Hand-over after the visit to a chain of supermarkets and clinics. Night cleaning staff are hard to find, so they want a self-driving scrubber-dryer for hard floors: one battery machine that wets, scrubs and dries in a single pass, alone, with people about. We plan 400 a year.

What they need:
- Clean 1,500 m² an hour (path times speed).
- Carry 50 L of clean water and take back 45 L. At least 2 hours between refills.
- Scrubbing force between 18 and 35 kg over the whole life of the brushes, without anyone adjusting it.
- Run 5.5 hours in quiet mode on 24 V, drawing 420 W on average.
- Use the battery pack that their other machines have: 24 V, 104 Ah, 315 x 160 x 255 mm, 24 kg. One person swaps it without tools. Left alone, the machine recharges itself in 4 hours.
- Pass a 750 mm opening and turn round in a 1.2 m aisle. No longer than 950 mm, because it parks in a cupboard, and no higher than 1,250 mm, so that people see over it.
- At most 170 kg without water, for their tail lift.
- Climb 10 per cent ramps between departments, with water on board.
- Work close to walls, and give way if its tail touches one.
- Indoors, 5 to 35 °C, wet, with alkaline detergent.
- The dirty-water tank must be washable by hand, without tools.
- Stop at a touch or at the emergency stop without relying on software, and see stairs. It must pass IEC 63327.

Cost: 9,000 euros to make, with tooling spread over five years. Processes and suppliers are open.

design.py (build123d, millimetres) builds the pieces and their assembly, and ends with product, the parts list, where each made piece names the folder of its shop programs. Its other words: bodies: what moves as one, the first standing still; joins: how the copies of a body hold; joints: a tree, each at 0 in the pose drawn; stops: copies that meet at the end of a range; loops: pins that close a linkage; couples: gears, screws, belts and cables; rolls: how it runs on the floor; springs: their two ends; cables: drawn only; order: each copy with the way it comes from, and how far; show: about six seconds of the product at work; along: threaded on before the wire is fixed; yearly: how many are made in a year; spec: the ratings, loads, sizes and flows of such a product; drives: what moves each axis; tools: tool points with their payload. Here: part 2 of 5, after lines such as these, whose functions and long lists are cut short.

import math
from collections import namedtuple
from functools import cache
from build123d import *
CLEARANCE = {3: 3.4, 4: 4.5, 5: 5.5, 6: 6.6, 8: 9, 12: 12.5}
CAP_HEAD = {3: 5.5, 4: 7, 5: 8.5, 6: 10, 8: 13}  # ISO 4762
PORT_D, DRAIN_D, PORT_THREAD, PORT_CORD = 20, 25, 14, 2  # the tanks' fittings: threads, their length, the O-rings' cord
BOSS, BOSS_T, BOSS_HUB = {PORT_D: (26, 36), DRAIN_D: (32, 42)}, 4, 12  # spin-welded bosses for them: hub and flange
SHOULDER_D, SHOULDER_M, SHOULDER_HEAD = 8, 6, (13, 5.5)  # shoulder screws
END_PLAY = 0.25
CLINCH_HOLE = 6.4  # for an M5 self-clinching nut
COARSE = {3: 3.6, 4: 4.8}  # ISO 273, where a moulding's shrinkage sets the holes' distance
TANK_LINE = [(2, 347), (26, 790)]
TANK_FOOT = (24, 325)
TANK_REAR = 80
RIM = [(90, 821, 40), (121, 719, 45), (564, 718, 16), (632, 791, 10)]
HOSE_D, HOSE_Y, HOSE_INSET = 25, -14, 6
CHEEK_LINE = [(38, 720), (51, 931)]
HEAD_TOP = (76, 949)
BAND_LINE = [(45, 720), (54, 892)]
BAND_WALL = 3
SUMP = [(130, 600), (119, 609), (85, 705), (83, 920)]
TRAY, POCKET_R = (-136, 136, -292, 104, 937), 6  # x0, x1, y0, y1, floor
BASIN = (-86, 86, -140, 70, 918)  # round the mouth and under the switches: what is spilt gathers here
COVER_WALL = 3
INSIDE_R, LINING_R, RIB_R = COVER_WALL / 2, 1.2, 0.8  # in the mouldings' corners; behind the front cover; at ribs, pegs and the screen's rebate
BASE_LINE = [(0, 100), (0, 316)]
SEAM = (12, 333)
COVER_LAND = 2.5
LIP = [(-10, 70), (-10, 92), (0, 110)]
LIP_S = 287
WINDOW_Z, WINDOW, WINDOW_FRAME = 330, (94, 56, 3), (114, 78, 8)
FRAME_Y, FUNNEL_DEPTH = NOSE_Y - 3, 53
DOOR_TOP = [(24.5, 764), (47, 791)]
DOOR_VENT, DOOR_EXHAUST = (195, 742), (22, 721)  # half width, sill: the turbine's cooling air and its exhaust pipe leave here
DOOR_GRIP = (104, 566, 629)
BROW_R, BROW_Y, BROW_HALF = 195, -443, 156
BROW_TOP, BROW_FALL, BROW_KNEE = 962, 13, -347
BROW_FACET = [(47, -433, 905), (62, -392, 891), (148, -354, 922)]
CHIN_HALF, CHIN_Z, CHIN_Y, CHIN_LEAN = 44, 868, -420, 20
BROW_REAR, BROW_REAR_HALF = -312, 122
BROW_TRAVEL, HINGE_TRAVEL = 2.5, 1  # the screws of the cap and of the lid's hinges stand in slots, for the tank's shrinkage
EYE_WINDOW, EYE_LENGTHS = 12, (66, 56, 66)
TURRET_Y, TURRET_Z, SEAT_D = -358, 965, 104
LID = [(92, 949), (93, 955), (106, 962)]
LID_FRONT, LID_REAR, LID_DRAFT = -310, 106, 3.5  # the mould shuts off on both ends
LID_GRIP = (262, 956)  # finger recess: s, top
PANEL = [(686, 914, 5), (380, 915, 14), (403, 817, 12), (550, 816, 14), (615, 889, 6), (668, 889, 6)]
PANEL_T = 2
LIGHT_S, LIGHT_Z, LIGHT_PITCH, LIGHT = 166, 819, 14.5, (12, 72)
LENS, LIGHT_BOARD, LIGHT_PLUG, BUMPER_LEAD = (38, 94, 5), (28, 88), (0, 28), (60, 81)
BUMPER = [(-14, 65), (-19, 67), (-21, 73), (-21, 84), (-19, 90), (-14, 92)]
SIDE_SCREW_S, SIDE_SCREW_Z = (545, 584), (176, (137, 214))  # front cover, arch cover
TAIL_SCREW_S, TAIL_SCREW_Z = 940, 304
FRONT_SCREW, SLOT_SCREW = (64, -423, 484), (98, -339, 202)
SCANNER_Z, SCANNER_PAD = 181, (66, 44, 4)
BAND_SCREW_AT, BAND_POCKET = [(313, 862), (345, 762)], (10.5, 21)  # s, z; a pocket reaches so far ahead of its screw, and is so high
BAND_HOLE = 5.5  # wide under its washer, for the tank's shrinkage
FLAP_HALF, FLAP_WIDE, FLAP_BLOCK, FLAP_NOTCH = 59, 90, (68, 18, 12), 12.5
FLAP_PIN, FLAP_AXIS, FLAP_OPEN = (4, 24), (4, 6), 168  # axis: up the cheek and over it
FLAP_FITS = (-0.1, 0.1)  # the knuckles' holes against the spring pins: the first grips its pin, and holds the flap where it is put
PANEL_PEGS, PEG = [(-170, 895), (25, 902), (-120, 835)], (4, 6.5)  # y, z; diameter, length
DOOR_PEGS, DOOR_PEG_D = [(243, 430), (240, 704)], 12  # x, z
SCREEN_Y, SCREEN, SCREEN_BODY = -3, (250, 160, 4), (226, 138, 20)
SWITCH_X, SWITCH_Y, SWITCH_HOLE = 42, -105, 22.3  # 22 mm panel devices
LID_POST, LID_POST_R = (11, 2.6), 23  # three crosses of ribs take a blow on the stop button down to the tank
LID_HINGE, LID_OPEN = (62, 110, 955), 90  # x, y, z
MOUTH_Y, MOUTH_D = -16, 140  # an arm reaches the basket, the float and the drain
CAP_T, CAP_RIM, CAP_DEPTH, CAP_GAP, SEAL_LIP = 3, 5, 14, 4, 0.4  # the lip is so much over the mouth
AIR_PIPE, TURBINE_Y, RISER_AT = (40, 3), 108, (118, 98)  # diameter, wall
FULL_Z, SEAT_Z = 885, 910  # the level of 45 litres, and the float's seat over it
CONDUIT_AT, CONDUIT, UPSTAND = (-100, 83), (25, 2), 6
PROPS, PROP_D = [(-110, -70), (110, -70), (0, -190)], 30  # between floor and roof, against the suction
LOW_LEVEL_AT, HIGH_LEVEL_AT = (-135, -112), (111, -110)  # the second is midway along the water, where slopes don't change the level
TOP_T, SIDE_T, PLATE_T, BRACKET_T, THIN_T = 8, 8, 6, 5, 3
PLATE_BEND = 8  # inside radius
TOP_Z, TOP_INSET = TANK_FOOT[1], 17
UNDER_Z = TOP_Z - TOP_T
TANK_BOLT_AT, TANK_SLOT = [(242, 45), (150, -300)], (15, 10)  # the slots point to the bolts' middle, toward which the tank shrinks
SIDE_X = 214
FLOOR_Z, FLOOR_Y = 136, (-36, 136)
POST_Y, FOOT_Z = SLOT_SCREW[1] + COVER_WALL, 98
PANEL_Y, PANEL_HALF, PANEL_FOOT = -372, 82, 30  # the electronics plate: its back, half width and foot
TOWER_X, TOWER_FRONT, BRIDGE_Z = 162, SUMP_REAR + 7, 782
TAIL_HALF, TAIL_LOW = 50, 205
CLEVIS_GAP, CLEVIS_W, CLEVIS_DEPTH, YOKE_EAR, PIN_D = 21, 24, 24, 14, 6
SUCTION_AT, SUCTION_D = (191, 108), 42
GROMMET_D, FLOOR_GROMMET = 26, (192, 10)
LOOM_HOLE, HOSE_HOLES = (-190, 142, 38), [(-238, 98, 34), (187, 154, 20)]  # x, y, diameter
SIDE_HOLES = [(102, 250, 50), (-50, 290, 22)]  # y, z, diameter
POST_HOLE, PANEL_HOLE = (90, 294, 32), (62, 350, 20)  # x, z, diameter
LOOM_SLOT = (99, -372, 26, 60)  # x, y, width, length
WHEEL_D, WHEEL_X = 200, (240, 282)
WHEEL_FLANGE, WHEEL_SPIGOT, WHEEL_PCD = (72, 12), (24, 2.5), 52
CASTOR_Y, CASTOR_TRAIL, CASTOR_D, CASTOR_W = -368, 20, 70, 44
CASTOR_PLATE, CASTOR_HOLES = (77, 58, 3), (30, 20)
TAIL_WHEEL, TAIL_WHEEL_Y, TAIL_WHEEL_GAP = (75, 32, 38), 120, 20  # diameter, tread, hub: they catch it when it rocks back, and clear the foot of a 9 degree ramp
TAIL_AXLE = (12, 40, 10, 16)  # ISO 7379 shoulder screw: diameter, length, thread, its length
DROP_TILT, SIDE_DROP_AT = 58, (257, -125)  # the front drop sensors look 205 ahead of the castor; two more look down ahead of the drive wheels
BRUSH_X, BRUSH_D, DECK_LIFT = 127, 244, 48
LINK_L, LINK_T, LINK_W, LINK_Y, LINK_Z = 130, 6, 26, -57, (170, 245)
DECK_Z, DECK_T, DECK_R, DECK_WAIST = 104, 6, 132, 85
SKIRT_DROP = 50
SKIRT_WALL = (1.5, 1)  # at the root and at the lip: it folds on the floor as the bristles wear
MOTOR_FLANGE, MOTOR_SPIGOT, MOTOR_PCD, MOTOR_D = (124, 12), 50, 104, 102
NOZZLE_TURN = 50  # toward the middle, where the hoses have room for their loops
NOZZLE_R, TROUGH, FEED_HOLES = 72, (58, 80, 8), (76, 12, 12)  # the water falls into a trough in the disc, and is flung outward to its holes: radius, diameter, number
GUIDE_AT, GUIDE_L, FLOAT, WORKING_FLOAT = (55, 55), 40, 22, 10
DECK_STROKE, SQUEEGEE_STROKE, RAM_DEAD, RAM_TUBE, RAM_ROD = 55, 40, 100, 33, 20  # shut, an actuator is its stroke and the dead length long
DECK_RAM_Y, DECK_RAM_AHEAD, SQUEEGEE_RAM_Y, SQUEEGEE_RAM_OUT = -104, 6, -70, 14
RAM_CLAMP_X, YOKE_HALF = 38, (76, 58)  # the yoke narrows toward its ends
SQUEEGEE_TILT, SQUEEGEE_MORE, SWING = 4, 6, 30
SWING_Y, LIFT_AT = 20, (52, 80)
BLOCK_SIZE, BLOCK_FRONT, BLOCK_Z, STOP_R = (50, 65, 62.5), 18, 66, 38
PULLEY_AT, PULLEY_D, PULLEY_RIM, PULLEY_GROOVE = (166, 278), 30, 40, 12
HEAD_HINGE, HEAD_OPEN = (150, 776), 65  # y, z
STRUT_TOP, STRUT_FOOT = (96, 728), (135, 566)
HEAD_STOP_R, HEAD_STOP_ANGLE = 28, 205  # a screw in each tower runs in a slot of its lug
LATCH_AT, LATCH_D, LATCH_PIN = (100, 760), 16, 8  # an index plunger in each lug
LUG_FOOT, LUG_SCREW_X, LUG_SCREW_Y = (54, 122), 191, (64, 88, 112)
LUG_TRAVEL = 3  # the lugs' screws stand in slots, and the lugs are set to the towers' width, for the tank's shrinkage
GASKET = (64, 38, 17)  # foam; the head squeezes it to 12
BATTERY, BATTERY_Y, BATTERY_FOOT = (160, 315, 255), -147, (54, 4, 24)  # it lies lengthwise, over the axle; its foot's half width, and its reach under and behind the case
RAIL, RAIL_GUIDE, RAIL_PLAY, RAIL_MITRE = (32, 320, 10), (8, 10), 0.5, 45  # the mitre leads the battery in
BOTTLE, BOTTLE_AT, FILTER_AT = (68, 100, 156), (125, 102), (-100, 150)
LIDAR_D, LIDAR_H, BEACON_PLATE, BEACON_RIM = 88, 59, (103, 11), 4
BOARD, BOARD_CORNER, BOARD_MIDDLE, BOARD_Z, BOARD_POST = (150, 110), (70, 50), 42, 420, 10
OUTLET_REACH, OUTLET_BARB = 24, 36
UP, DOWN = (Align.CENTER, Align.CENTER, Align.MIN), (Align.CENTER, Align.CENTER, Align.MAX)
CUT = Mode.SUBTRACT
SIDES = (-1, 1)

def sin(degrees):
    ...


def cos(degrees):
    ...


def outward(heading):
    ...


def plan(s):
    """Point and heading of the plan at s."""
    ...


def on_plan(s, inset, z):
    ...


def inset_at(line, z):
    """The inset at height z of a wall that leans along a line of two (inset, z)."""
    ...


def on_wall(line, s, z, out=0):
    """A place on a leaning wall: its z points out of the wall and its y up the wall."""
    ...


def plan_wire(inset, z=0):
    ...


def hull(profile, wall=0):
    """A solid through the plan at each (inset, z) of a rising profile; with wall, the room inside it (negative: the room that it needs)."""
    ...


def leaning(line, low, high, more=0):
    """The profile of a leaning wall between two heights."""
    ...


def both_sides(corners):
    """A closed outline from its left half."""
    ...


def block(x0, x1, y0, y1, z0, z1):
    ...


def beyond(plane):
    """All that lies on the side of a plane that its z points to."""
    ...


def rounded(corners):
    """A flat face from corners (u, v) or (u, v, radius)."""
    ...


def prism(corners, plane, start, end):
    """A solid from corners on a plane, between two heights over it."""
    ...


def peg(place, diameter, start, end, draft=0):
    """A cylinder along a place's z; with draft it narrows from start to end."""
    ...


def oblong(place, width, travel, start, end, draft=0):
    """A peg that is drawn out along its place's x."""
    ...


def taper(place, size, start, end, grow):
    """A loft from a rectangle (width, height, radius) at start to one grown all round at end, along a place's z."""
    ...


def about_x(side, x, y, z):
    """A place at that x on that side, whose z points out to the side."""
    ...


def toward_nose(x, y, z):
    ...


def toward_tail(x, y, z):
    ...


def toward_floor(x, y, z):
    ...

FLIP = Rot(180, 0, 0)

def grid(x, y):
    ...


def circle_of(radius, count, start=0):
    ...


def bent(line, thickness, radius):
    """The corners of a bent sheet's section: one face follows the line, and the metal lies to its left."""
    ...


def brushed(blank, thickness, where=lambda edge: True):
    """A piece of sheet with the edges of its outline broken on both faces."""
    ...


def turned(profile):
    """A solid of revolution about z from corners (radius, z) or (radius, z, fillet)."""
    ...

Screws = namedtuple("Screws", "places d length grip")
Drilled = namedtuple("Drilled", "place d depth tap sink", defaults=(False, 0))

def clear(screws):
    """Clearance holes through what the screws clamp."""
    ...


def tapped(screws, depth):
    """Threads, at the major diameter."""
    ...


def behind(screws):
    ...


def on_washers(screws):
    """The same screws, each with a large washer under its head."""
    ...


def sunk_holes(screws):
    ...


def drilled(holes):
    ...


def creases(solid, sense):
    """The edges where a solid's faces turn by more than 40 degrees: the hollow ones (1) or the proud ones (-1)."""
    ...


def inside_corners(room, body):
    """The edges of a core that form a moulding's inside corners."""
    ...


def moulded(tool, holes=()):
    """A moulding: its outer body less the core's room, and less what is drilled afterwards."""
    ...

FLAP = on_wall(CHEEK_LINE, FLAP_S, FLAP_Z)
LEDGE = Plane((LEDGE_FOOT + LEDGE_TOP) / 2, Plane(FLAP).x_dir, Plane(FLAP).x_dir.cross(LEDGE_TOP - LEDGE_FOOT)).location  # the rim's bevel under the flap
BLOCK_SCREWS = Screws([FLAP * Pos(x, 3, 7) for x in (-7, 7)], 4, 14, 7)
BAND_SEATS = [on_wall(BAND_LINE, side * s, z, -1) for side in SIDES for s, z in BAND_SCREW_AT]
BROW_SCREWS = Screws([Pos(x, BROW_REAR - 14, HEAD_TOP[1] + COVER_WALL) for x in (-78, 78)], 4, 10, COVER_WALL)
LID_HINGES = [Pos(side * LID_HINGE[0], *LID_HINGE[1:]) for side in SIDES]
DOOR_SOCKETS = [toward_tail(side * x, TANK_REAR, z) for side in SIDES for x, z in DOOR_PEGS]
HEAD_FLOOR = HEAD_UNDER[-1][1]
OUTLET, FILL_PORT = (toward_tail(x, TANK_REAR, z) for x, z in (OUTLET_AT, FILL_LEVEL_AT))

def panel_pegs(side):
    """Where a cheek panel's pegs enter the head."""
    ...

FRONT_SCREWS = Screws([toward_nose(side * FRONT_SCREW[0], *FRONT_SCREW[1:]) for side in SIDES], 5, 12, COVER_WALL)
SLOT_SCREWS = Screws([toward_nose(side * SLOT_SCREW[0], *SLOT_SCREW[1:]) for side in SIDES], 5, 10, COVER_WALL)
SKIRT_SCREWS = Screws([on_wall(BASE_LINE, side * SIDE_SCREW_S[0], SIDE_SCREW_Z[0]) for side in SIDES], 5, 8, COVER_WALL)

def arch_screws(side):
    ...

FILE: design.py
@cache
def door_tool():
    profile = [(inset_at([TANK_FOOT, TANK_LINE[0]], SEAM[1] + 3), SEAM[1] + 3), TANK_LINE[0], *DOOR_TOP]
    (half, sill), (pipe_half, pipe_sill) = DOOR_VENT, DOOR_EXHAUST
    with BuildPart() as body:
        add(hull(profile))
        add(block(-400, 400, -500, TANK_REAR + 2, 300, 900), mode=CUT)
        add(prism(both_sides([(pipe_half, pipe_sill, 14), (pipe_half + 2, sill, 4), (half, sill, 15), (half + 8, 850)]), Plane.XZ, -300, 0), mode=CUT)
    with BuildPart() as room:
        add(hull([*profile[:2], *leaning(DOOR_TOP, DOOR_TOP[0][1], DOOR_TOP[1][1] + 2 * COVER_WALL)], COVER_WALL))
        fillet(creases(room.part, -1), INSIDE_R)
        add([hull([(profile[0][0] + COVER_LAND, 300), (profile[0][0] + COVER_LAND, 400)]), hull([(profile[-1][0] + COVER_LAND, 700), (profile[-1][0] + COVER_LAND, 850)])])
        add(prism([(60, DOOR_GRIP[1] - 4), (DOOR_GRIP[0], DOOR_GRIP[1] + 2, 16), (DOOR_GRIP[0], DOOR_GRIP[2] - 2, 16), (60, DOOR_GRIP[2] + 4)], Plane.YZ, -400, 400))
        add([peg(p, DOOR_PEG_D + 1.6, 80, 4, 0.6) - peg(p, 8.6, 1, 81, 0.6) for p in DOOR_SOCKETS], mode=CUT)
        roots = lambda edge: edge.is_closed and edge.length > math.pi * DOOR_PEG_D
        fillet(room.edges(Select.LAST).filter_by(GeomType.CIRCLE, reverse=True).filter_by(roots), RIB_R)
    return body.part, room.part


def make_battery_door():
    return moulded(door_tool())


LIGHTS = [on_wall(BAND_LINE, side * LIGHT_S, LIGHT_Z) for side in SIDES]


BAND_LOW = RIM[1][1] + 1.5


def behind_band():
    """All that lies behind the band's slanted ends."""
    low, high = (on_plan(s, inset_at(BAND_LINE, z), z) for s, z in ((373, BAND_LOW), (328, BAND_LINE[1][1])))
    return beyond(Plane(low, (1, 0, 0), Vector(1, 0, 0).cross(low - high)))


def band_pocket(screw):
    """It is open to the band's end; its front wall is a ramp, for the mould's sake"""
    (ahead, height), back = BAND_POCKET, math.copysign(1, screw.position.X)
    section = prism([(-back * (ahead - 3), 0), (-back * (ahead + 3), 2), (back * 30, 2), (back * 30, -1), (back * (ahead - 3), 0)], Plane.XZ, -height, height)
    return screw * (section & taper(Pos(back * (30 - ahead), 0), (60, height, 4), -2, 3, 0.5))


@cache
def band_tool():
    tab = [(on_plan(s + 2.5, inset_at(BAND_LINE, z), 0).X, z + 1.5) for s, z, _ in RIM[:2]]
    with BuildPart() as body:
        add(hull(leaning(BAND_LINE, 700, BAND_LINE[1][1] - 4)))
        add(prism(both_sides([(*tab[0], 34), (*tab[1], 36), (300, BAND_LOW), (300, 950)]), Plane.XZ, 0, 500), mode=Mode.INTERSECT)
        add(behind_band(), mode=CUT)
        add([band_pocket(p) for p in BAND_SEATS], mode=CUT)
        add(prism(both_sides([(14, 900), (12, 872, 6)]), Plane.XZ, 380, 420), mode=CUT)  # way for the lights' cables
        for light, side in zip(LIGHTS, SIDES):
            for k in SIDES:
                with BuildSketch(Plane((light * Pos(k * LIGHT_PITCH / 2, 0, -BAND_WALL / 2)).position, (1, 0, 0), (0, -1, 0))):
                    SlotOverall(LIGHT[1], LIGHT[0] * cos(plan(LIGHT_S)[1]), rotation=90 + side * 1.8)
                extrude(amount=14, both=True, mode=CUT)
    return body.part, hull(leaning(BAND_LINE, 690, 950, BAND_WALL))


def band_holes():
    return [Drilled(p, BAND_HOLE, 5) for p in BAND_SEATS]


def make_band():
    return moulded(band_tool(), band_holes())


LENS_SCREWS = Screws([Pos(0, y, -16.6) * FLIP for y in (-39, 39)], 2.9, 9.5, 1.6)


@cache
def lens_tool():
    """It lies behind the band, and its two bars stand in the slots."""
    inside = lambda more: LIGHTS[1].inverse() * hull(leaning(BAND_LINE, 740, 900, BAND_WALL + more))
    bar = lambda k, less: taper(Pos(k * LIGHT_PITCH / 2, 0), (LIGHT[0] - 3.4 - less, LIGHT[1] - 3 - less, 3.9 - less / 2), -less / 2, -8, 0.3)
    with BuildPart() as body:
        add(inside(0.1))
        add(taper(Pos(), LENS, 0, -18, 0.5), mode=Mode.INTERSECT)
        add([bar(k, 0) for k in SIDES])
    with BuildPart() as room:
        add(inside(2.1))
        add([bar(k, 3.6) for k in SIDES])
        add([peg(p, 5.6, -12.6, -1.6, 1) for p in LENS_SCREWS.places], mode=CUT)
        add([peg(p, 2.5, 0, -11, 0.6) for p in LENS_SCREWS.places])
    return body.part, room.part


def make_light_lens():
    return moulded(lens_tool())


def make_light_board():
    with BuildPart() as board:
        Box(*LIGHT_BOARD, 1.6, align=UP)
        with Locations(*((0, p.position.Y) for p in LENS_SCREWS.places)):
            Hole(1.6)
    return board.part


def brow_facet(side):
    """The brow's underside where a side camera looks out, from the middle of its window."""
    a, b, c = (Vector(side * x, y, z) for x, y, z in BROW_FACET)
    return Plane(a * 0.46 + b * 0.06 + c * 0.48, c - a * 0.92 - b * 0.08, (b - a).cross(c - a) * side)


CHIN_FACE = Plane((0, CHIN_Y, CHIN_Z), (1, 0, 0), (0, -cos(CHIN_LEAN), -sin(CHIN_LEAN)))
BROW_EYES = [brow_facet(-1).location, CHIN_FACE.location * Pos(0, 29), brow_facet(1).location]
BROW_JOINS = Screws([toward_floor(side * 133, -366, 938) for side in SIDES], 3.5, 13, COVER_WALL)
TURRET = Pos(0, TURRET_Y, TURRET_Z)
LIDAR_SCREWS = Screws([TURRET * Pos(x, y, -COVER_WALL) * FLIP for x, y in circle_of(30, 3, 90)], 4, 10, COVER_WALL)


def brow_plan(less, z):
    with BuildSketch(Plane.XY.offset(z)) as view:
        with Locations((0, BROW_Y + BROW_R)):
            Circle(BROW_R - less)
        flank = Vector(BROW_HALF + 8 - BROW_REAR_HALF, BROW_KNEE - 8 - BROW_REAR)
        rear = Vector(BROW_REAR_HALF - less * flank.length / abs(flank.Y), BROW_REAR)
        Polygon(*both_sides([tuple(rear + flank * k)[:2] for k in (3.5, -0.6)]), align=None, mode=Mode.INTERSECT)
        fillet(view.vertices().group_by(Axis.Y)[0], 18 - less)
    return view.sketch.face().outer_wire()


def over_brow(drop):
    """All that lies over the brow's sloping top, taken so much lower."""
    z = BROW_TOP - drop
    return prism([(-520, z - (520 + BROW_KNEE) * sin(BROW_FALL) / cos(BROW_FALL)), (BROW_KNEE, z, 60 - drop), (-250, z), (-250, 1050), (-520, 1050)], Plane.YZ, -220, 220)


def brow_shape(wall):
    with BuildPart() as under:
        add(block(-250, 250, -500, -250, BROW_FACET[1][2] - 1 + wall, 1000))
        add([beyond(brow_facet(side).offset(-wall)) for side in SIDES], mode=CUT)
        add(prism(both_sides([(CHIN_HALF - wall, CHIN_Z + wall, 6 - wall), (CHIN_HALF + 8 - wall, 960)]), Plane.XZ, 260, 490))
    with BuildPart() as shape:
        add(Solid.make_loft([brow_plan(wall + 5.5, 860), brow_plan(wall - 0.5, 975)], ruled=True))
        add(under.part, mode=Mode.INTERSECT)
        add(beyond(CHIN_FACE.offset(-wall)), mode=CUT)
    return shape.part


@cache
def brow_tool():
    with BuildPart() as body:
        add(brow_shape(0))
        add(hull([(BAND_LINE[1][0] - 3.6, 850), (BAND_LINE[1][0] - 0.6, CHEEK_LINE[1][1] + 3), (HEAD_TOP[0] - 0.6, HEAD_TOP[1] + 0.5)]), mode=CUT)
        add([over_brow(COVER_WALL), block(-250, 250, BROW_REAR, 0, 800, 1100)], mode=CUT)
        for side in SIDES:
            fillet(creases(body.part, 1).filter_by(lambda edge: side * edge.center().X > 0 and edge.center().Z < BROW_FACET[0][2]), INSIDE_R)
        add([peg(p, 8.6, 30, 0, 1) for p in BROW_JOINS.places], mode=CUT)
    with BuildPart() as room:
        add(brow_shape(COVER_WALL))
        add([peg(p, 13, 24, -COVER_WALL, 1) for p in BROW_JOINS.places], mode=CUT)
        fillet(inside_corners(room.part, body.part), INSIDE_R)
        add([peg(p, 3.9, 1, -4) for p in BROW_JOINS.places])
    return body.part, room.part


def brow_windows():
    return zip(BROW_EYES, EYE_LENGTHS)


def make_brow():
    with BuildPart() as brow:
        add(moulded(brow_tool()))
        for place, length in brow_windows():
            with BuildSketch(Plane(place).offset(1)):
                SlotOverall(length, EYE_WINDOW)
            extrude(amount=-COVER_WALL - 1.5, mode=CUT)
    return brow.part


@cache
def brow_cap_tool():
    seat = lambda wall: Solid.make_cone(SEAT_D / 2 + 22 - wall * 1.2, SEAT_D / 2 - wall * 0.4, 30 - wall, Plane((0, TURRET_Y, TURRET_Z - 30)))
    with BuildPart() as body:
        add(Solid.extrude(Face(brow_plan(0, 900)), (0, 0, 100)))
        add(over_brow(0), mode=CUT)
        add(seat(0))
        fillet(creases(body.part, 1), INSIDE_R)
        add(block(-250, 250, BROW_REAR, 0, 800, 1100), mode=CUT)
        add([oblong(p, 9.6, BROW_TRAVEL, 16, 0, 2) for p in BROW_SCREWS.places], mode=CUT)
    with BuildPart() as room:
        add(block(-210, 210, -500, -260, 890, 1000))
        add(over_brow(COVER_WALL), mode=CUT)
        add(seat(COVER_WALL))
        add([oblong(p, 14.5, BROW_TRAVEL, 9, -COVER_WALL, 2) for p in BROW_SCREWS.places] + [peg(p, 7.6, -19, -COVER_WALL, 1) for p in BROW_JOINS.places], mode=CUT)
        fillet(inside_corners(room.part, body.part), INSIDE_R)
        add([oblong(p, CLEARANCE[BROW_SCREWS.d], BROW_TRAVEL, 0.5, -COVER_WALL - 0.5) for p in BROW_SCREWS.places])
        add(clear(LIDAR_SCREWS) + [peg(p, 3, 0, -15.5, 0.6) for p in BROW_JOINS.places])
        add([peg(TURRET, 16, 1, -5), peg(TURRET * Pos(34, 34), 5, 1, -9)])
    return body.part, room.part


def make_brow_cap():
    return moulded(brow_cap_tool())


LID_TOP = LID[-1][1]
SCREEN_PLACE = Pos(0, SCREEN_Y, LID_TOP - COVER_WALL)
SCREEN_SCREWS = Screws([SCREEN_PLACE * Pos(x, y, -COVER_WALL) * FLIP for x, y in grid(SCREEN[0] / 2 - 6, SCREEN[1] / 2 - 6)], 3, 6, COVER_WALL)
LEAF_SCREWS = Screws([p * Pos(x, -15, LID_TOP - LID_HINGE[2]) for p in LID_HINGES for x in (-16, 16)], 4, 8, COVER_WALL)
KEY_SWITCH, STOP_BUTTON = (Pos(side * SWITCH_X, SWITCH_Y, LID_TOP) for side in SIDES)


@cache
def lid_tool():
    lean = lambda wall, z: wall + (z - LID[0][1]) * math.tan(math.radians(LID_DRAFT))
    ends = lambda wall: prism([*((LID_FRONT + lean(wall, z), z) for z in (930, 970)), *((LID_REAR + 0.5 - lean(wall, z), z) for z in (970, 930))], Plane.YZ, -300, 300)
    rebate = lambda wall: taper(SCREEN_PLACE, (SCREEN[0] + 2 * (RIB_R + wall), SCREEN[1] + 2 * (RIB_R + wall), 6 + wall), -wall, 6, 0.5)
    with BuildPart() as body:
        add(hull(LID))
        add(ends(0), mode=Mode.INTERSECT)
        add(rebate(0), mode=CUT)
        fillet(creases(body.part, 1), RIB_R)
    with BuildPart() as room:
        add(hull([(LID[0][0] - 2, LID[0][1] - 12), *LID[1:]], COVER_WALL))
        fillet(inside_corners(room.part, body.part), INSIDE_R)
        add(ends(COVER_WALL), mode=Mode.INTERSECT)
        add(rebate(COVER_WALL), mode=CUT)
        fillet(inside_corners(room.part, body.part), INSIDE_R)
        for side in SIDES:
            add(taper(Plane(on_plan(side * LID_GRIP[0], LID[0][0], LID_GRIP[1]), outward(plan(side * LID_GRIP[0])[1] + 90), (0, 0, 1)).location, (36, 22, 2), 0, -10, 4))
        add([taper(p, (52, 16, 1), 4, -8, 0.5) for p in LID_HINGES])
        add(taper(Pos(0, LID_FRONT, LID_TOP - COVER_WALL), (40, 14, 1), 0, -12, 2))  # way for the brow's cables
        add(taper(SCREEN_PLACE, (SCREEN_BODY[0] + 1, SCREEN_BODY[1] + 1, 3), 1, -4, 0.2))
        add([peg(p, COARSE[SCREEN_SCREWS.d], 0.5, -COVER_WALL - 0.5) for p in SCREEN_SCREWS.places] + [peg(p, SWITCH_HOLE, 1, -4) for p in (KEY_SWITCH, STOP_BUTTON)])
    return body.part, room.part


def lid_posts():
    foot = BASIN[-1] + 0.5 - LID_TOP
    with BuildPart() as post:
        add([taper(Rot(0, 0, turn), (*LID_POST, 0.8), -COVER_WALL, foot, -0.45) for turn in (0, 90)])
        fillet(creases(post.part, 1), RIB_R)
    return [STOP_BUTTON * Pos(x, y) * post.part for x, y in circle_of(LID_POST_R, 3, 55)]


def make_lid():
    with BuildPart() as lid:
        add(moulded(lid_tool(), sunk_holes(LEAF_SCREWS)))
        add(lid_posts())
    return lid.part


@cache
def cheek_panel_tool(side):
    outline = [(on_plan(s, inset_at(CHEEK_LINE, z), z).Y, z, r) for s, z, r in PANEL]
    with BuildPart() as body:
        add(hull(leaning(CHEEK_LINE, 780, 940, -PANEL_T - 0.2)))
        add(prism(outline, Plane.YZ, side * 190, side * 300), mode=Mode.INTERSECT)
    with BuildPart() as room:
        add(hull(leaning(CHEEK_LINE, 770, 950, -0.2)))
        add([peg(p, PEG[0], 1.5, -PEG[1]) for p in panel_pegs(side)], mode=CUT)
    return body.part, room.part


def make_cheek_panel_left():
    return moulded(cheek_panel_tool(1))


def make_cheek_panel_right():
    return moulded(cheek_panel_tool(-1))


FUNNEL = toward_nose(0, FRAME_Y + 1 + FUNNEL_DEPTH, WINDOW_Z)
FUNNEL_SCREWS = Screws([FUNNEL * Pos(x, 0, 2.5) for x in (-32, 32)], 3, 8, 2.5)


@cache
def funnel_tool():
    back, mouth = (80, 24, 3), (WINDOW[0] - 1, WINDOW[1] - 1, WINDOW[2])
    ring = lambda size, z, less: (Plane.XY.offset(z) * rounded([(x, y, size[2] - less / 2) for x, y in [grid(size[0] / 2 - less, size[1] / 2 - less)[k] for k in (0, 1, 3, 2)]])).outer_wire()
    with BuildPart() as room:
        add(Solid.make_loft([ring(back, 2.5, 2), ring(mouth, FUNNEL_DEPTH + 1, 1.8)], ruled=True))
        fillet(room.faces().sort_by(Axis.Z)[0].edges(), INSIDE_R)
        add([taper(Pos(), (52, 14, 3), -1, 3, 0.2), *(peg(FUNNEL.inverse() * p, CLEARANCE[3], 1, -4) for p in FUNNEL_SCREWS.places)])
    return Solid.make_loft([ring(back, 0, 0), ring(mouth, FUNNEL_DEPTH, 0)], ruled=True), room.part


def make_camera_funnel():
    return moulded(funnel_tool())


def flap_line():
    """The flap's inner face, from its tip up to its axis, in the cheek's place."""
    lower = [(FLAP.inverse() * LEDGE * Pos(0, y, 3)).position for y in (-24, 0)]
    face = FLAP_AXIS[1] + 2.5
    knee = lower[0].Y + (lower[1].Y - lower[0].Y) * (face - lower[0].Z) / (lower[1].Z - lower[0].Z)
    return [(lower[0].Y, lower[0].Z), (knee, face), (FLAP_AXIS[0], face)]


@cache
def flap_tool():
    line, inner, (y, z), r = flap_line(), FLAP_BLOCK[0] / 2 + 0.4, FLAP_AXIS, 2.5 + COVER_WALL
    section = bent(line, COVER_WALL, 2)
    view = both_sides([(inner, -FLAP_NOTCH, 3), (inner, 14), (FLAP_HALF - 4, 14), (FLAP_HALF, -12, 8), (FLAP_WIDE, line[1][0] - 8, 8), (FLAP_WIDE - 10, line[0][0] + 2.5, 8)])
    with BuildPart() as body:
        extrude(rounded(view[::-1]), 40, taper=0.7)
        add(prism([(y + r, -5), (y + r, z + r, r - 0.1), *section[4:], (line[0][0], -5)], Plane.YZ, -100, 100), mode=Mode.INTERSECT)
    with BuildPart() as room:
        add(prism([*section[:2], (y + 2.5, z + 2.5, 2.4), (y + 2.5, z), (50, z), (50, -10), (line[0][0] - 40, -10), (line[0][0] - 40, line[0][1])], Plane.YZ, -130, 130))
        for side in SIDES:
            add(prism([(y - 12, z + 4), (y - 4, z - r, 5), (y + r, z - r, r - 0.1), (y + r, z + 4)], Plane.YZ, side * (inner - 1), side * (inner + 3)), mode=CUT)
    return body.part, room.part


FLAP_PINS = [about_x(side, FLAP_BLOCK[0] / 2 - FLAP_PIN[1] + 6, *FLAP_AXIS) for side in SIDES]


def flap_holes():
    return [Drilled(p * Pos(0, 0, FLAP_PIN[1] - 2), FLAP_PIN[0] + fit, 5) for p, fit in zip(FLAP_PINS, FLAP_FITS)]


def make_fill_flap():
    return moulded(flap_tool(), flap_holes())


def make_flap_block():
    with BuildPart() as piece:
        Box(*FLAP_BLOCK, align=UP)
        with Locations(*((FLAP.inverse() * p).position + Vector(0, 0, FLAP_BLOCK[2] - BLOCK_SCREWS.grip) for p in BLOCK_SCREWS.places)):
            CounterBoreHole(COARSE[BLOCK_SCREWS.d] / 2, 4, FLAP_BLOCK[2] - BLOCK_SCREWS.grip)
        add([peg(p, FLAP_PIN[0], 30, -0.5) for p in FLAP_PINS], mode=CUT)
    return piece.part


def tank_cap_tool():
    """A dish with a bar across it for the hand; the suction holds it down."""
    r, rim = MOUTH_D / 2 - CAP_GAP, MOUTH_D / 2 + CAP_RIM
    body = turned([(0, -CAP_DEPTH), (r - 0.25, -CAP_DEPTH, 4), (r, 0, 0.8), (rim - 0.1, 0, 0.8), (rim, CAP_T), (0, CAP_T)])
    with BuildPart() as room:
        add(turned([(0, CAP_T - CAP_DEPTH), (r - CAP_T - 0.25, CAP_T - CAP_DEPTH, 1.5), (r - CAP_T + 0.05, CAP_T + 1), (0, CAP_T + 1)]))
        add(taper(Pos(), (MOUTH_D + 20, 2, 0.5), CAP_T + 1, -CAP_DEPTH, 0.3), mode=CUT)
    return body, room.part


def make_tank_cap():
    return moulded(tank_cap_tool())


def make_bumper():
    with BuildPart() as strip:
        add(hull(BUMPER))
        add(hull([(LIP[0][0] - 0.1, 0), (LIP[0][0] - 0.1, 200)]), mode=CUT)
        add(block(-400, 400, on_plan(LIP_S, 0, 0).Y - 2, 400, 0, 200), mode=CUT)
    return strip.part


# ---------------------------------------------------------------- places on the frame

WHEELS = [about_x(side, SIDE_X + SIDE_T, 0, WHEEL_D / 2) for side in SIDES]
WHEEL_SCREWS = Screws([p * Pos(x, y, -SIDE_T) * FLIP for p in WHEELS for x, y in circle_of(WHEEL_PCD / 2, 4, 45)], 8, 20, SIDE_T)
TAIL_WHEELS = [about_x(side, SIDE_X, TAIL_WHEEL_Y, TAIL_WHEEL[0] / 2 + TAIL_WHEEL_GAP) * FLIP for side in SIDES]
TAIL_AXLES = Screws([p * Pos(0, 0, TAIL_AXLE[1]) for p in TAIL_WHEELS], TAIL_AXLE[2], TAIL_AXLE[1] + TAIL_AXLE[3], TAIL_AXLE[1])
CASTOR = Pos(0, CASTOR_Y, FOOT_Z)
CASTOR_SCREWS = Screws([CASTOR * Pos(x, y, -CASTOR_PLATE[2]) * FLIP for x, y in grid(*CASTOR_HOLES)], 6, 10, CASTOR_PLATE[2])
DROP_SENSORS = [Pos(x, CASTOR_Y - 30, FOOT_Z + PLATE_T) for x in (-46, 46)]
SIDE_SENSORS = [toward_floor(side * SIDE_DROP_AT[0], SIDE_DROP_AT[1], UNDER_Z) * Rot(0, 0, side * 90) for side in SIDES]
DROP_SCREWS, SIDE_SENSOR_SCREWS = (Screws([p * Pos(0, 0, 2) for p in places], 4, 6, 2) for places in (DROP_SENSORS, SIDE_SENSORS))
TANK_BOLTS = on_washers(Screws([toward_floor(side * x, y, UNDER_Z) for side in SIDES for x, y in TANK_BOLT_AT], 8, 25, TOP_T))

BATTERY_PLACE = Pos(0, BATTERY_Y + BATTERY[1] / 2, TOP_Z + RAIL[2])
RAILS = [Pos(side * (BATTERY[0] / 2 + RAIL_PLAY), BATTERY_PLACE.position.Y, TOP_Z) * Rot(0, 0, 90 - side * 90) for side in SIDES]  # x runs outward from the guide's face
RAIL_SCREWS = Screws([p * Pos(-12, y, RAIL[2]) for p in RAILS for y in (-110, 110)], 5, 16, RAIL[2])
BATTERY_SCREWS = Screws([Pos(x, BATTERY_Y + BATTERY[1] + 13, TOP_Z + RAIL[2] + 3) for x in (-40, 40)], 6, 20, RAIL[2] + 3)
BATTERY_STOPS = Screws([Pos(x, BATTERY_Y + BATTERY[1] - BATTERY_FOOT[1] - CAP_HEAD[6] / 2, TOP_Z) for x in (-30, 30)], 6, 8, 0)  # the foot runs against their heads
BOTTLES = [Pos(side * BOTTLE_AT[0], BOTTLE_AT[1], TOP_Z) for side in SIDES]  # beside the battery, behind the door
BOTTLE_NECK, BOTTLE_OUTLET = Pos(0, 28, BOTTLE[2] + 14), Pos(0, -28)
BOTTLE_SCREWS = Screws([p * Pos(x, BOTTLE[1] / 2 + 7, 3) for p in BOTTLES for x in (-12, 12)], 4, 10, 3)
FILTER = toward_floor(*FILTER_AT, UNDER_Z)  # its bowl hangs in the open under the tail
FILTER_SCREWS = Screws([FILTER * Pos(x, 0, 3) for x in (-45, 45)], 5, 10, 3)
PIN_Z = UNDER_Z - CLEVIS_DEPTH
RAM_CLAMP = Pos(0, SQUEEGEE_RAM_Y + RAM_DEAD + SQUEEGEE_STROKE - 24, PIN_Z)
CLAMP_SCREWS = Screws([RAM_CLAMP * Pos(side * RAM_CLAMP_X, 0, -CLEVIS_DEPTH) * FLIP for side in SIDES], 5, 55, 2 * CLEVIS_DEPTH)
CONVERTER = toward_floor(-130, -62, UNDER_Z)
CONVERTER_SCREWS = Screws([CONVERTER * Pos(x, 0, 2) for x in (-44, 44)], 4, 6, 2)
DRIVERS = [about_x(side, SIDE_X, 20, 232) * FLIP for side in SIDES]
DRIVER_SCREWS = Screws([p * Pos(x, y, -SIDE_T) * FLIP for p in DRIVERS for x, y in grid(38, 62)], 4, 16, SIDE_T)
STATIC_SCREWS = Screws([about_x(-1, SIDE_X + SIDE_T + 2, -62, 208)], 4, 8, 2)

# Units that stand on the floor plate: their places, and half the distance of their two screws along x.
PUMPS = [Pos(side * 105, -2, FLOOR_Z) * Rot(0, 0, 90 - side * 90) for side in SIDES]
DOSERS = [Pos(side * (BOTTLE_AT[0] + 9), (p * BOTTLE_OUTLET).position.Y, FLOOR_Z) for side, p in zip(SIDES, BOTTLES)]
VALVE = Pos(0, -12, FLOOR_Z)
FEET = {"pump": 40, "doser": 14, "valve": 12}
STANDING = [*((p, "pump") for p in PUMPS), *((p, "doser") for p in DOSERS), (VALVE, "valve")]
FOOT_SCREWS = Screws([p * Pos(side * FEET[kind], 0, -PLATE_T) * FLIP for p, kind in STANDING for side in SIDES], 4, 12, PLATE_T)

PANEL_SCREWS = Screws([toward_floor(x, PANEL_Y + PANEL_FOOT - 12, UNDER_Z) for x in (-30, 30)], 5, 16, TOP_T)
COMPUTER = toward_tail(0, PANEL_Y, BOARD_Z)
COMPUTER_SCREWS = Screws([COMPUTER * Pos(x, y, -THIN_T) * FLIP for x, y in grid(66, 30)], 4, 8, THIN_T)
CAMERA = toward_nose(0, PANEL_Y - THIN_T, WINDOW_Z)
CAMERA_SCREWS = Screws([CAMERA * Pos(x, 6, -THIN_T) * FLIP for x in (-22, 22)], 3, 8, THIN_T)
BOARD_PLACE = toward_nose(0, PANEL_Y - THIN_T - BOARD_POST, BOARD_Z)
BOARD_HOLES = [*grid(*BOARD_CORNER), *((side * BOARD_MIDDLE, 0) for side in SIDES)]
BOARD_POSTS = Screws([BOARD_PLACE * Pos(x, y, -BOARD_POST) for x, y in BOARD_HOLES], 3, 3, 0)
BOARD_SCREWS = Screws([BOARD_PLACE * Pos(x, y, 1.6) for x, y in BOARD_HOLES], 3, 6, 1.6)
COVER_POST = PANEL_Y - THIN_T - FRONT_SCREW[1] - COVER_WALL
COVER_POSTS = Screws([p * Pos(0, 0, -COVER_POST) for p in behind(FRONT_SCREWS)], 5, 8, 0)

TAIL_AT, TAIL_HEADING = plan(TAIL_SCREW_S)
TAIL_WING = TAIL_AT - outward(TAIL_HEADING) * (COVER_WALL + 0.35)
TAIL_Y = (TAIL_WING + outward(TAIL_HEADING + 90) * ((TAIL_HALF + 8 - TAIL_WING.X) / cos(TAIL_HEADING))).Y  # outer face of the tail plate
DOCK = toward_tail(0, TAIL_Y, 262)
DOCK_SCREWS = Screws([DOCK * Pos(x, y, 4) for x, y in grid(38, 30)], 4, 8, 4)

BRIDGE_UNDER = BRIDGE_Z - PLATE_T
TURBINE = toward_floor(0, TURBINE_Y, BRIDGE_UNDER)
TURBINE_SCREWS = Screws([TURBINE * Pos(x, y, -PLATE_T) * FLIP for x, y in grid(38, 26)], 5, 12, PLATE_T)
CONTACTOR, FUSE = toward_floor(-112, 128, BRIDGE_UNDER), toward_floor(-140, 80, BRIDGE_UNDER) * Rot(0, 0, 90)
POWER_SCREWS = Screws([p * Pos(x, 0, -PLATE_T) * FLIP for p, half in ((CONTACTOR, 22), (FUSE, 16)) for x in (-half, half)], 4, 12, PLATE_T)
LUG_X = TOWER_X + PLATE_T + END_PLAY + 1
LUG_SCREWS = Screws([toward_floor(side * LUG_SCREW_X, y, HEAD_FLOOR - PLATE_T) for side in SIDES for y in LUG_SCREW_Y], 8, 20, PLATE_T)


def shoulder(faces, length, thread=6):
    """Shoulder screws that stand out of the given faces."""
    return Screws([p * Pos(0, 0, length) for p in faces], SHOULDER_M, length + thread, length)


PIVOT_L = 8
HEAD_PIVOTS = shoulder([about_x(side, TOWER_X + PLATE_T, *HEAD_HINGE) for side in SIDES], PIVOT_L)
HEAD_STOP_AT = (HEAD_HINGE[0] + HEAD_STOP_R * cos(HEAD_STOP_ANGLE), HEAD_HINGE[1] + HEAD_STOP_R * sin(HEAD_STOP_ANGLE))
HEAD_STOP = shoulder([about_x(side, TOWER_X + PLATE_T, *HEAD_STOP_AT) for side in SIDES], PIVOT_L)
STRUT_TOP_PIN = shoulder([about_x(-1, LUG_X + PLATE_T, *STRUT_TOP)], 16)
STRUT_FOOT_PIN = shoulder([about_x(-1, TOWER_X + PLATE_T, *STRUT_FOOT)], 25)

LINK_ANGLE = math.degrees(math.asin(DECK_LIFT / 2 / LINK_L))
DECK_Y = LINK_Y - LINK_L * cos(LINK_ANGLE)
LINK_X = SIDE_X - END_PLAY - 1 - LINK_T
YOKE_X = LINK_X - 1 - END_PLAY
YOKE_Z = DECK_Z + DECK_T + GUIDE_L
FRAME_PIVOTS = shoulder([about_x(side, SIDE_X, LINK_Y, z) * FLIP for side in SIDES for z in LINK_Z], PIVOT_L)
YOKE_PIVOTS = shoulder([about_x(side, YOKE_X, DECK_Y, z + DECK_LIFT / 2) for side in SIDES for z in LINK_Z], PIVOT_L)
GUIDES = shoulder([Pos(x, DECK_Y + y, DECK_Z + DECK_T) for x, y in grid(*GUIDE_AT)], GUIDE_L, 11)
BRUSHES = [Pos(side * BRUSH_X, DECK_Y) for side in SIDES]
MOTOR_SCREWS = Screws([p * Pos(x, y, DECK_Z) * FLIP for p in BRUSHES for x, y in circle_of(MOTOR_PCD / 2, 4, 45)], 6, 16, DECK_T)
RIM_SCREWS = Screws([p * Pos(side * (DECK_R - 9) * cos(a), (DECK_R - 9) * sin(a), DECK_Z - COVER_WALL) * FLIP for p, side in zip(BRUSHES, SIDES) for a in (-110, -40, 40, 110)], 4, 8, COVER_WALL)
NOZZLES = Screws([p * Pos(0, NOZZLE_R, DECK_Z + DECK_T) * Rot(0, 0, side * NOZZLE_TURN) for p, side in zip(BRUSHES, SIDES)], 10, 8, 0)

SWIVEL = Pos(0, SWING_Y, BLOCK_Z)
STOP_SCREW = Screws([Pos(0, STOP_R, BLOCK_SIZE[2])], 8, 12, 0)
RAISED = Pos(0, *LIFT_AT) * Rot(SQUEEGEE_TILT, 0, 0) * Pos(0, -LIFT_AT[0], -LIFT_AT[1])


# ---------------------------------------------------------------- the welded frame

def make_top_plate():
    with BuildPart() as plate:
        with BuildSketch(Plane.XY.offset(UNDER_Z)) as view:
            add(Face(plan_wire(TOP_INSET)))
            with Locations((0, TAIL_Y - BRACKET_T - 20)):
                Rectangle(2 * TAIL_HALF, 40)
            add(rounded([(-52, -500), (52, -500), (52, PANEL_Y), (-52, PANEL_Y)]), mode=CUT)
            with Locations((-290, HOSE_Y)):
                RectangleRounded(50, 56, 8, mode=CUT)
            outlets = [(*tuple(p.position)[:2], 20) for p in (*(bottle * BOTTLE_OUTLET for bottle in BOTTLES), OUTLET * Pos(0, 0, BOSS_T + OUTLET_REACH))]
            for x, y, d in [(*SUCTION_AT, SUCTION_D + 4), (*LOW_LEVEL_AT, BOSS[PORT_D][1] + 6), LOOM_HOLE, *HOSE_HOLES, *outlets]:
                with Locations((x, y)):
                    Circle(d / 2, mode=CUT)
            with Locations(*((side * LOOM_SLOT[0], LOOM_SLOT[1]) for side in SIDES)):
                SlotOverall(LOOM_SLOT[3], LOOM_SLOT[2], rotation=90, mode=CUT)
            middle = sum(y for _, y in TANK_BOLT_AT) / len(TANK_BOLT_AT)
            for x, y, _ in (bolt.position for bolt in TANK_BOLTS.places):
                with Locations((x, y)):
                    SlotOverall(*TANK_SLOT, rotation=math.degrees(math.atan2(y - middle, x)), mode=CUT)
        extrude(amount=TOP_T)
        add(clear(PANEL_SCREWS), mode=CUT)
        add([hole for screws in (RAIL_SCREWS, BATTERY_SCREWS, BATTERY_STOPS, BOTTLE_SCREWS, FILTER_SCREWS, CLAMP_SCREWS, CONVERTER_SCREWS, SIDE_SENSOR_SCREWS)
             for hole in tapped(screws, TOP_T + 1)], mode=CUT)
    return plate.part


def make_side_plate():
    """Both sides are alike; this one lies from x = 0 on."""
    at = lambda screws, d: [peg(about_x(1, -1, *tuple(p.position)[1:]), d, 0, SIDE_T + 2) for p in screws.places if p.position.X < 0]
    with BuildPart() as plate:
        add(prism([(-77, UNDER_Z), (-77, 125, 10), (-45, 55, 20), (65, 55, 20), (TAIL_WHEEL_Y - 14, 30, 16), (FLOOR_Y[1] + 4, 30, 18), (FLOOR_Y[1] + 4, UNDER_Z)], Plane.YZ, 0, SIDE_T))
        add(at(WHEEL_SCREWS, CLEARANCE[8]) + at(DRIVER_SCREWS, CLEARANCE[4]), mode=CUT)
        add([hole for screws in (FRAME_PIVOTS, STATIC_SCREWS, TAIL_AXLES) for hole in at(screws, screws.d)], mode=CUT)
        add([peg(about_x(1, -1, y, z), d, 0, SIDE_T + 2) for y, z, d in ((0, WHEEL_D / 2, WHEEL_SPIGOT[0] + 0.3), *SIDE_HOLES)], mode=CUT)
    return plate.part


def floor_blank():
    front, rear = FLOOR_Y
    with BuildPart() as plate:
        with BuildSketch(Plane.XY.offset(FLOOR_Z - PLATE_T)):
            add(rounded(both_sides([(SIDE_X, front), (SIDE_X, rear)])))
            with Locations((0, SWING_Y)):
                Circle(CLEARANCE[12] / 2, mode=CUT)
            SlotArc(Edge.make_circle(STOP_R, Plane((0, SWING_Y, 0)), 90 - SWING + 0.4, 90 + SWING - 0.4), CAP_HEAD[STOP_SCREW.d] + 0.5, mode=CUT)
            with Locations(FILTER_AT):
                Circle(42, mode=CUT)  # the filter's bowl comes down here
            with Locations(FLOOR_GROMMET):
                Circle(GROMMET_D / 2, mode=CUT)
            with Locations(*(tuple(p.position)[:2] for p in CLAMP_SCREWS.places)):
                Circle(5.5, mode=CUT)  # for the driver
        extrude(amount=PLATE_T)
        add(clear(FOOT_SCREWS), mode=CUT)
    return plate.part


def make_floor_plate():
    """Its welded ends stay square."""
    return brushed(floor_blank(), PLATE_T, lambda edge: abs(edge.center().X) < SIDE_X - 1)


def make_castor_post():
    section = bent([(POST_Y, UNDER_Z), (POST_Y, FOOT_Z + PLATE_T), (CASTOR_Y - 38, FOOT_Z + PLATE_T)], PLATE_T, PLATE_BEND)
    with BuildPart() as post:
        add(prism(section, Plane.YZ, -120, 120))
        add(prism(both_sides([(66, 80), (66, 145, 10), (113, 190, 12), (113, 330)]), Plane.XZ, 300, 450), mode=Mode.INTERSECT)
        add([hole for screws in (CASTOR_SCREWS, DROP_SCREWS, SLOT_SCREWS) for hole in tapped(screws, PLATE_T + 1)], mode=CUT)
        add([peg(toward_nose(x, POST_Y, z), d, 1, -PLATE_T - 1) for x, z, d in ((0, SCANNER_Z, GROMMET_D), POST_HOLE, (-POST_HOLE[0], *POST_HOLE[1:]))], mode=CUT)
    return post.part


def make_castor_rib():
    back = POST_Y + PLATE_T
    with BuildPart() as rib:
        add(prism([(back, 118), (back + 14, 118, 6), (back + 90, UNDER_Z - 14, 6), (back + 90, UNDER_Z), (back, UNDER_Z)], Plane.YZ, -PLATE_T / 2, PLATE_T / 2))
    return rib.part


def hanger(side):
    """It hangs outside the wheel, and takes the side screws of two covers."""
    face = on_wall(BASE_LINE, SIDE_SCREW_S[0], 0, -COVER_WALL)
    with BuildPart() as piece:
        add(face * prism(bent([(0, 125), (0, UNDER_Z), (-45, UNDER_Z)], BRACKET_T, 6), Plane((0, 0, 0), (0, 0, 1), (-1, 0, 0)), -60, 20))
        add(face * prism([(-17, 160, 8), (25, 126, 8), (52, 126, 8), (52, 232, 8), (15, 246, 8), (15, 330), (-17, 330)], Plane.XY, -60, 10), mode=Mode.INTERSECT)
        add(tapped(SKIRT_SCREWS, BRACKET_T + 1)[1:] + tapped(arch_screws(1), BRACKET_T + 2)[:2], mode=CUT)
    return piece.part if side > 0 else piece.part.mirror(Plane.YZ)


def make_hanger_left():
    return hanger(1)


def make_hanger_right():
    return hanger(-1)


def make_tail_plate():
    tip = TAIL_WING - outward(TAIL_HEADING + 90) * 18
    line = [(tip.X, tip.Y), (TAIL_HALF + 8, TAIL_Y), (-TAIL_HALF - 8, TAIL_Y), (-tip.X, tip.Y)]
    with BuildPart() as plate:
        add(prism(bent(line, BRACKET_T, BRACKET_T), Plane.XY, TAIL_LOW, TOP_Z))
        for side in SIDES:
            add(block(*sorted((side * TAIL_HALF, side * 200)), 150, 250, BASE_LINE[1][1] - 3, 340), mode=CUT)
            add(tapped(arch_screws(side), 12)[2], mode=CUT)
        add(tapped(DOCK_SCREWS, BRACKET_T + 1) + [peg(DOCK, 50, 1, -BRACKET_T - 1)], mode=CUT)
    return plate.part


def ear(depth):
    """One of a pair that carries a pin along x; it is welded on at z = depth."""
    with BuildPart() as piece:
        add(prism(both_sides([(CLEVIS_W / 2, 1 - CLEVIS_W / 2, 9), (CLEVIS_W / 2, depth)]), Plane.YZ, -THIN_T / 2, THIN_T / 2))
        add(peg(about_x(1, 0, 0, 0), PIN_D + 0.2, -THIN_T, THIN_T), mode=CUT)
    return piece.part


def make_actuator_ear():
    return ear(CLEVIS_DEPTH)


def make_yoke_ear():
    return ear(YOKE_EAR)


def make_pulley_ear():
    return ear(UNDER_Z - PULLEY_AT[1])


def make_electronics_plate():
    """It comes off the frame with the computer, the camera and the board on it."""
    face, (x, z, d) = PANEL_Y - THIN_T, PANEL_HOLE
    with BuildPart() as plate:
        add(prism(bent([(face, 510), (face, TOP_Z), (PANEL_Y + PANEL_FOOT, TOP_Z)], THIN_T, THIN_T), Plane.YZ, -PANEL_HALF, PANEL_HALF))
        add(prism(both_sides([(PANEL_HALF, TOP_Z), (PANEL_HALF, 500, 8)]), Plane.XZ, 300, 400), mode=Mode.INTERSECT)
        add([peg(p, CLINCH_HOLE, 1, -THIN_T - 1) for p in behind(PANEL_SCREWS)], mode=CUT)
        add(clear(COMPUTER_SCREWS) + clear(CAMERA_SCREWS) + tapped(BOARD_POSTS, THIN_T + 1) + tapped(COVER_POSTS, THIN_T + 1), mode=CUT)
        add([peg(toward_tail(side * x, PANEL_Y, z), d, 1, -THIN_T - 1) for side in SIDES], mode=CUT)
    return plate.part


def make_tower_side():
    """It stands beside the battery and carries the head's hinge; this one lies from x = 0 on."""
    y, z = HEAD_HINGE
    with BuildPart() as plate:
        add(prism([(TOWER_FRONT, TOP_Z), (y - 2, TOP_Z), (y - 2, z - 30, 20), (y + 12, z - 12, 12), (y + 12, z + 11, 10), (y - 14, z + 11, 3), (y - 20, BRIDGE_Z), (TOWER_FRONT, BRIDGE_Z)], Plane.YZ, 0, PLATE_T))
        add([prism([(a, low, 14), (b, low, 14), (b, high, 14), (a, high, 14)], Plane.YZ, -1, PLATE_T + 1) for a, b, low, high in ((66, 131, 598, 744), (74, 126, 380, 530))], mode=CUT)
        add([peg(about_x(1, -1, *at), SHOULDER_M, 0, PLATE_T + 2) for at in (HEAD_HINGE, HEAD_STOP_AT, STRUT_FOOT)], mode=CUT)
        add(peg(about_x(1, -1, *LATCH_AT), LATCH_PIN + 1, 0, PLATE_T + 2), mode=CUT)
    return plate.part


def make_bridge():
    with BuildPart() as plate:
        add(prism(both_sides([(TOWER_X, TOWER_FRONT), (TOWER_X, HEAD_HINGE[0] - 12), (TOWER_X - 18, HEAD_HINGE[0] + 6)]), Plane.XY, BRIDGE_UNDER, BRIDGE_Z))
        add([peg(Pos(x, y, BRIDGE_Z), d, 1, -PLATE_T - 1) for x, y, d in ((0, TURBINE_Y, 40), (*RISER_AT, 38), (*CONDUIT_AT, GROMMET_D))], mode=CUT)
        add(clear(TURBINE_SCREWS) + clear(POWER_SCREWS), mode=CUT)
    return plate.part


def lug_blank(side):
    """Each takes a latch and has a stop's slot; the right one also takes the gas spring."""
    (y, z), (front, rear), (strut_y, strut_z) = HEAD_HINGE, LUG_FOOT, STRUT_TOP
    knee = HEAD_FLOOR - PLATE_T - PLATE_BEND
    with BuildPart() as lug:
        add(prism(bent([(LUG_X + PLATE_T, 740), (LUG_X + PLATE_T, HEAD_FLOOR - PLATE_T), (204, HEAD_FLOOR - PLATE_T)], PLATE_T, PLATE_BEND), Plane.XZ, -rear, -front))
        add(block(LUG_X - 1, 220, 0, 200, 700, knee), mode=CUT)
        lower = [(85, 740, 10)] if side > 0 else [(strut_y - 9, strut_z - 12, 10), (strut_y + 9, strut_z - 12, 10), (strut_y + 24, 736, 10)]
        outline = [(front, knee), (front, 760, 8), *lower, (y + 12, 736, 14), (y + 14, z + 13, 12), (y - 17, z + 13, 4), (y - 22, knee - 4, 3), (rear, knee - 4, 2), (rear, knee)]
        add(prism(outline, Plane.YZ, LUG_X, LUG_X + PLATE_T))
        holes = [(HEAD_HINGE, SHOULDER_D + 2), (LATCH_AT, LATCH_D), *[(STRUT_TOP, SHOULDER_M)] * (side < 0)]
        add(clear(LUG_SCREWS)[len(LUG_SCREW_Y):] + [peg(about_x(1, LUG_X - 1, *at), d, 0, PLATE_T + 2) for at, d in holes], mode=CUT)
        with BuildSketch(Plane.YZ.offset(LUG_X)):
            SlotArc(Edge.make_circle(HEAD_STOP_R, Plane((y, z, 0)), HEAD_STOP_ANGLE - 2, HEAD_STOP_ANGLE + HEAD_OPEN - 0.8), SHOULDER_D + 0.8)
        extrude(amount=PLATE_T, mode=CUT)
    return lug.part if side > 0 else lug.part.mirror(Plane.YZ)


def head_lug(side):
    """The holes in its foot are drawn out to slots once it is bent."""
    with BuildPart() as lug:
        add(lug_blank(side))
        add([oblong(p, CLEARANCE[LUG_SCREWS.d], LUG_TRAVEL, 0.5, -PLATE_T - 0.5) for p in LUG_SCREWS.places], mode=CUT)
    return lug.part


def make_head_lug_left():
    return head_lug(1)


def make_head_lug_right():
    return head_lug(-1)


def rail_section():
    """Corners (x, z): the battery slides on the flat, along the guide."""
    (width, _, height), (guide, rise) = RAIL, RAIL_GUIDE
    return [(guide - width, 0), (guide, 0), (guide, height + rise), (0, height + rise), (0, height), (guide - width, height)]


def make_battery_rail():
    (width, length, _), guide, slope = RAIL, RAIL_GUIDE[0], math.tan(math.radians(RAIL_MITRE))
    half = [(x, length / 2 + (x - guide) * slope) for x in (-width, guide + 1)]
    with BuildPart() as rail:
        add(prism(rail_section(), Plane.XZ, -length / 2, length / 2))
        add(prism([*half, *((x, -y) for x, y in half[::-1])], Plane.XY, -1, 30), mode=Mode.INTERSECT)
        add(drilled(rail_holes()), mode=CUT)
    return rail.part


def rail_holes():
    return sunk_holes(RAIL_SCREWS._replace(places=[RAILS[0].inverse() * p for p in RAIL_SCREWS.places[:2]]))


def air_gasket_tool():
    outside, bore, height = GASKET
    return turned([(0, 0), (outside / 2, 0), (outside / 2 - 1, height, 3), (0, height)]), peg(Pos(), bore + 1.5, -1, height + 1, 2)


def make_air_gasket():
    return moulded(air_gasket_tool())


def pipe(diameter, wall, length):
    with BuildPart() as tube:
        Cylinder(diameter / 2, length, align=UP)
        Hole(diameter / 2 - wall)
    return tube.part


RISER_L, STANDPIPE_L, CONDUIT_L, PROP_L = FULL_Z - HEAD_FLOOR, SEAT_Z - HEAD_FLOOR, TRAY[-1] + UPSTAND - HEAD_FLOOR, TRAY[-1] - SUMP[0][1]


def make_suction_riser():
    return pipe(*AIR_PIPE, RISER_L)


def make_standpipe():
    return pipe(*AIR_PIPE, STANDPIPE_L)


def make_tank_prop():
    with BuildPart() as rod:
        Cylinder(PROP_D / 2, PROP_L, align=UP)
    return rod.part


def make_conduit():
    return pipe(*CONDUIT, CONDUIT_L)


def make_controller_board():
    with BuildPart() as board:
        Box(*BOARD, 1.6, align=UP)
        with Locations(*BOARD_HOLES):
            Hole(1.6)
    return board.part


BEACON_SEAT = TURRET * Pos(0, 0, LIDAR_H)
PLATE_SCREWS = Screws([Pos(x, y, BEACON_PLATE[1]) for x, y in circle_of(26, 3, 90)], 4, 16, BEACON_PLATE[1])
BEACON_SCREWS = Screws([Pos(x, y, BEACON_PLATE[1] - BEACON_RIM) * FLIP for x, y in circle_of(47.5, 4, 15)], 3, 8, BEACON_RIM)


def beacon_plate_profile():
    r, h = BEACON_PLATE[0] / 2, BEACON_PLATE[1]
    return [(0, 0), (LIDAR_D / 2, 0), (LIDAR_D / 2 + 0.5, 0.5), (LIDAR_D / 2 + 0.5, h - BEACON_RIM), (r - 0.5, h - BEACON_RIM), (r, h - BEACON_RIM + 0.5), (r, h - 0.5), (r - 0.5, h), (0, h)]


def beacon_plate_holes():
    return sunk_holes(PLATE_SCREWS) + [Drilled(p * Pos(0, 0, -BEACON_RIM) * FLIP, d, 7) for p, d in [*((p, CLEARANCE[3]) for p in BEACON_SCREWS.places), (Pos(34, 34, BEACON_PLATE[1] - BEACON_RIM) * FLIP, 3.5)]]


def make_beacon_plate():
    with BuildPart() as plate:
        add(turned(beacon_plate_profile()))
        add(drilled(beacon_plate_holes()), mode=CUT)
    return plate.part


# ---------------------------------------------------------------- brush deck

def deck_outline(radius):
    """Two discs and a waist, about the deck's middle."""
    with BuildSketch() as view:
        with Locations((-BRUSH_X, 0), (BRUSH_X, 0)):
            Circle(radius)
        Rectangle(2 * BRUSH_X, 2 * (DECK_WAIST + radius - DECK_R))
        fillet(view.vertices().filter_by(lambda v: abs(v.X) < BRUSH_X), 20 + DECK_R - radius)
    return view.sketch.face()


def make_deck_plate():
    with BuildPart() as plate:
        add(Solid.extrude(Pos(0, DECK_Y, DECK_Z) * deck_outline(DECK_R), (0, 0, DECK_T)))
        add([peg(p, MOTOR_SPIGOT + 0.3, DECK_Z - 1, DECK_Z + DECK_T + 1) for p in BRUSHES] + clear(MOTOR_SCREWS), mode=CUT)
        add([hole for screws in (GUIDES, RIM_SCREWS, NOZZLES) for hole in tapped(screws, DECK_T + 1)], mode=CUT)
    return plate.part


@cache
def skirt_tool():
    wall = lambda top, low, z0, z1: Solid.make_loft([(Pos(0, DECK_Y, z) * deck_outline(r)).outer_wire() for r, z in ((top, z0), (low, z1))], ruled=True)
    bottom, (root, lip) = DECK_Z - SKIRT_DROP, SKIRT_WALL
    with BuildPart() as room:
        add([wall(DECK_R - root, DECK_R + 2 - lip, DECK_Z - COVER_WALL, bottom - 1), wall(DECK_R - 17, DECK_R - 16.8, DECK_Z + 1, DECK_Z - 5)])
        add(clear(RIM_SCREWS))
    return wall(DECK_R, DECK_R + 2, DECK_Z, bottom), room.part


def make_splash_skirt():
    return moulded(skirt_tool())


def make_deck_yoke():
    top = LINK_Z[1] + DECK_LIFT / 2 + 14
    inner, knee, (middle, ends) = YOKE_X - PLATE_T, YOKE_Z + PLATE_BEND + 2, YOKE_HALF
    with BuildPart() as yoke:
        add(prism(bent([(inner, top + 5), (inner, YOKE_Z), (-inner, YOKE_Z), (-inner, top + 5)], PLATE_T, PLATE_BEND), Plane.XZ, -DECK_Y - middle, -DECK_Y + middle))
        add(Pos(0, DECK_Y) * prism(both_sides([(140, -middle), (186, -ends), (250, -ends), (250, ends), (186, ends), (140, middle)]), Plane.XY, 100, 300), mode=Mode.INTERSECT)
        add(Pos(0, DECK_Y) * prism(both_sides([(middle + 1, 100), (middle + 1, knee), (ends, knee), (42, YOKE_Z + 26, 10), (18, top, 14)]), Plane.YZ, -250, 250), mode=Mode.INTERSECT)
        add([peg(p, MOTOR_D + 6, YOKE_Z + 1, YOKE_Z - PLATE_T - 1) for p in BRUSHES] + [peg(p, SHOULDER_D + 0.5, 1, -PLATE_T - 1) for p in GUIDES.places], mode=CUT)
        add(tapped(YOKE_PIVOTS, PLATE_T + 1), mode=CUT)
    return yoke.part
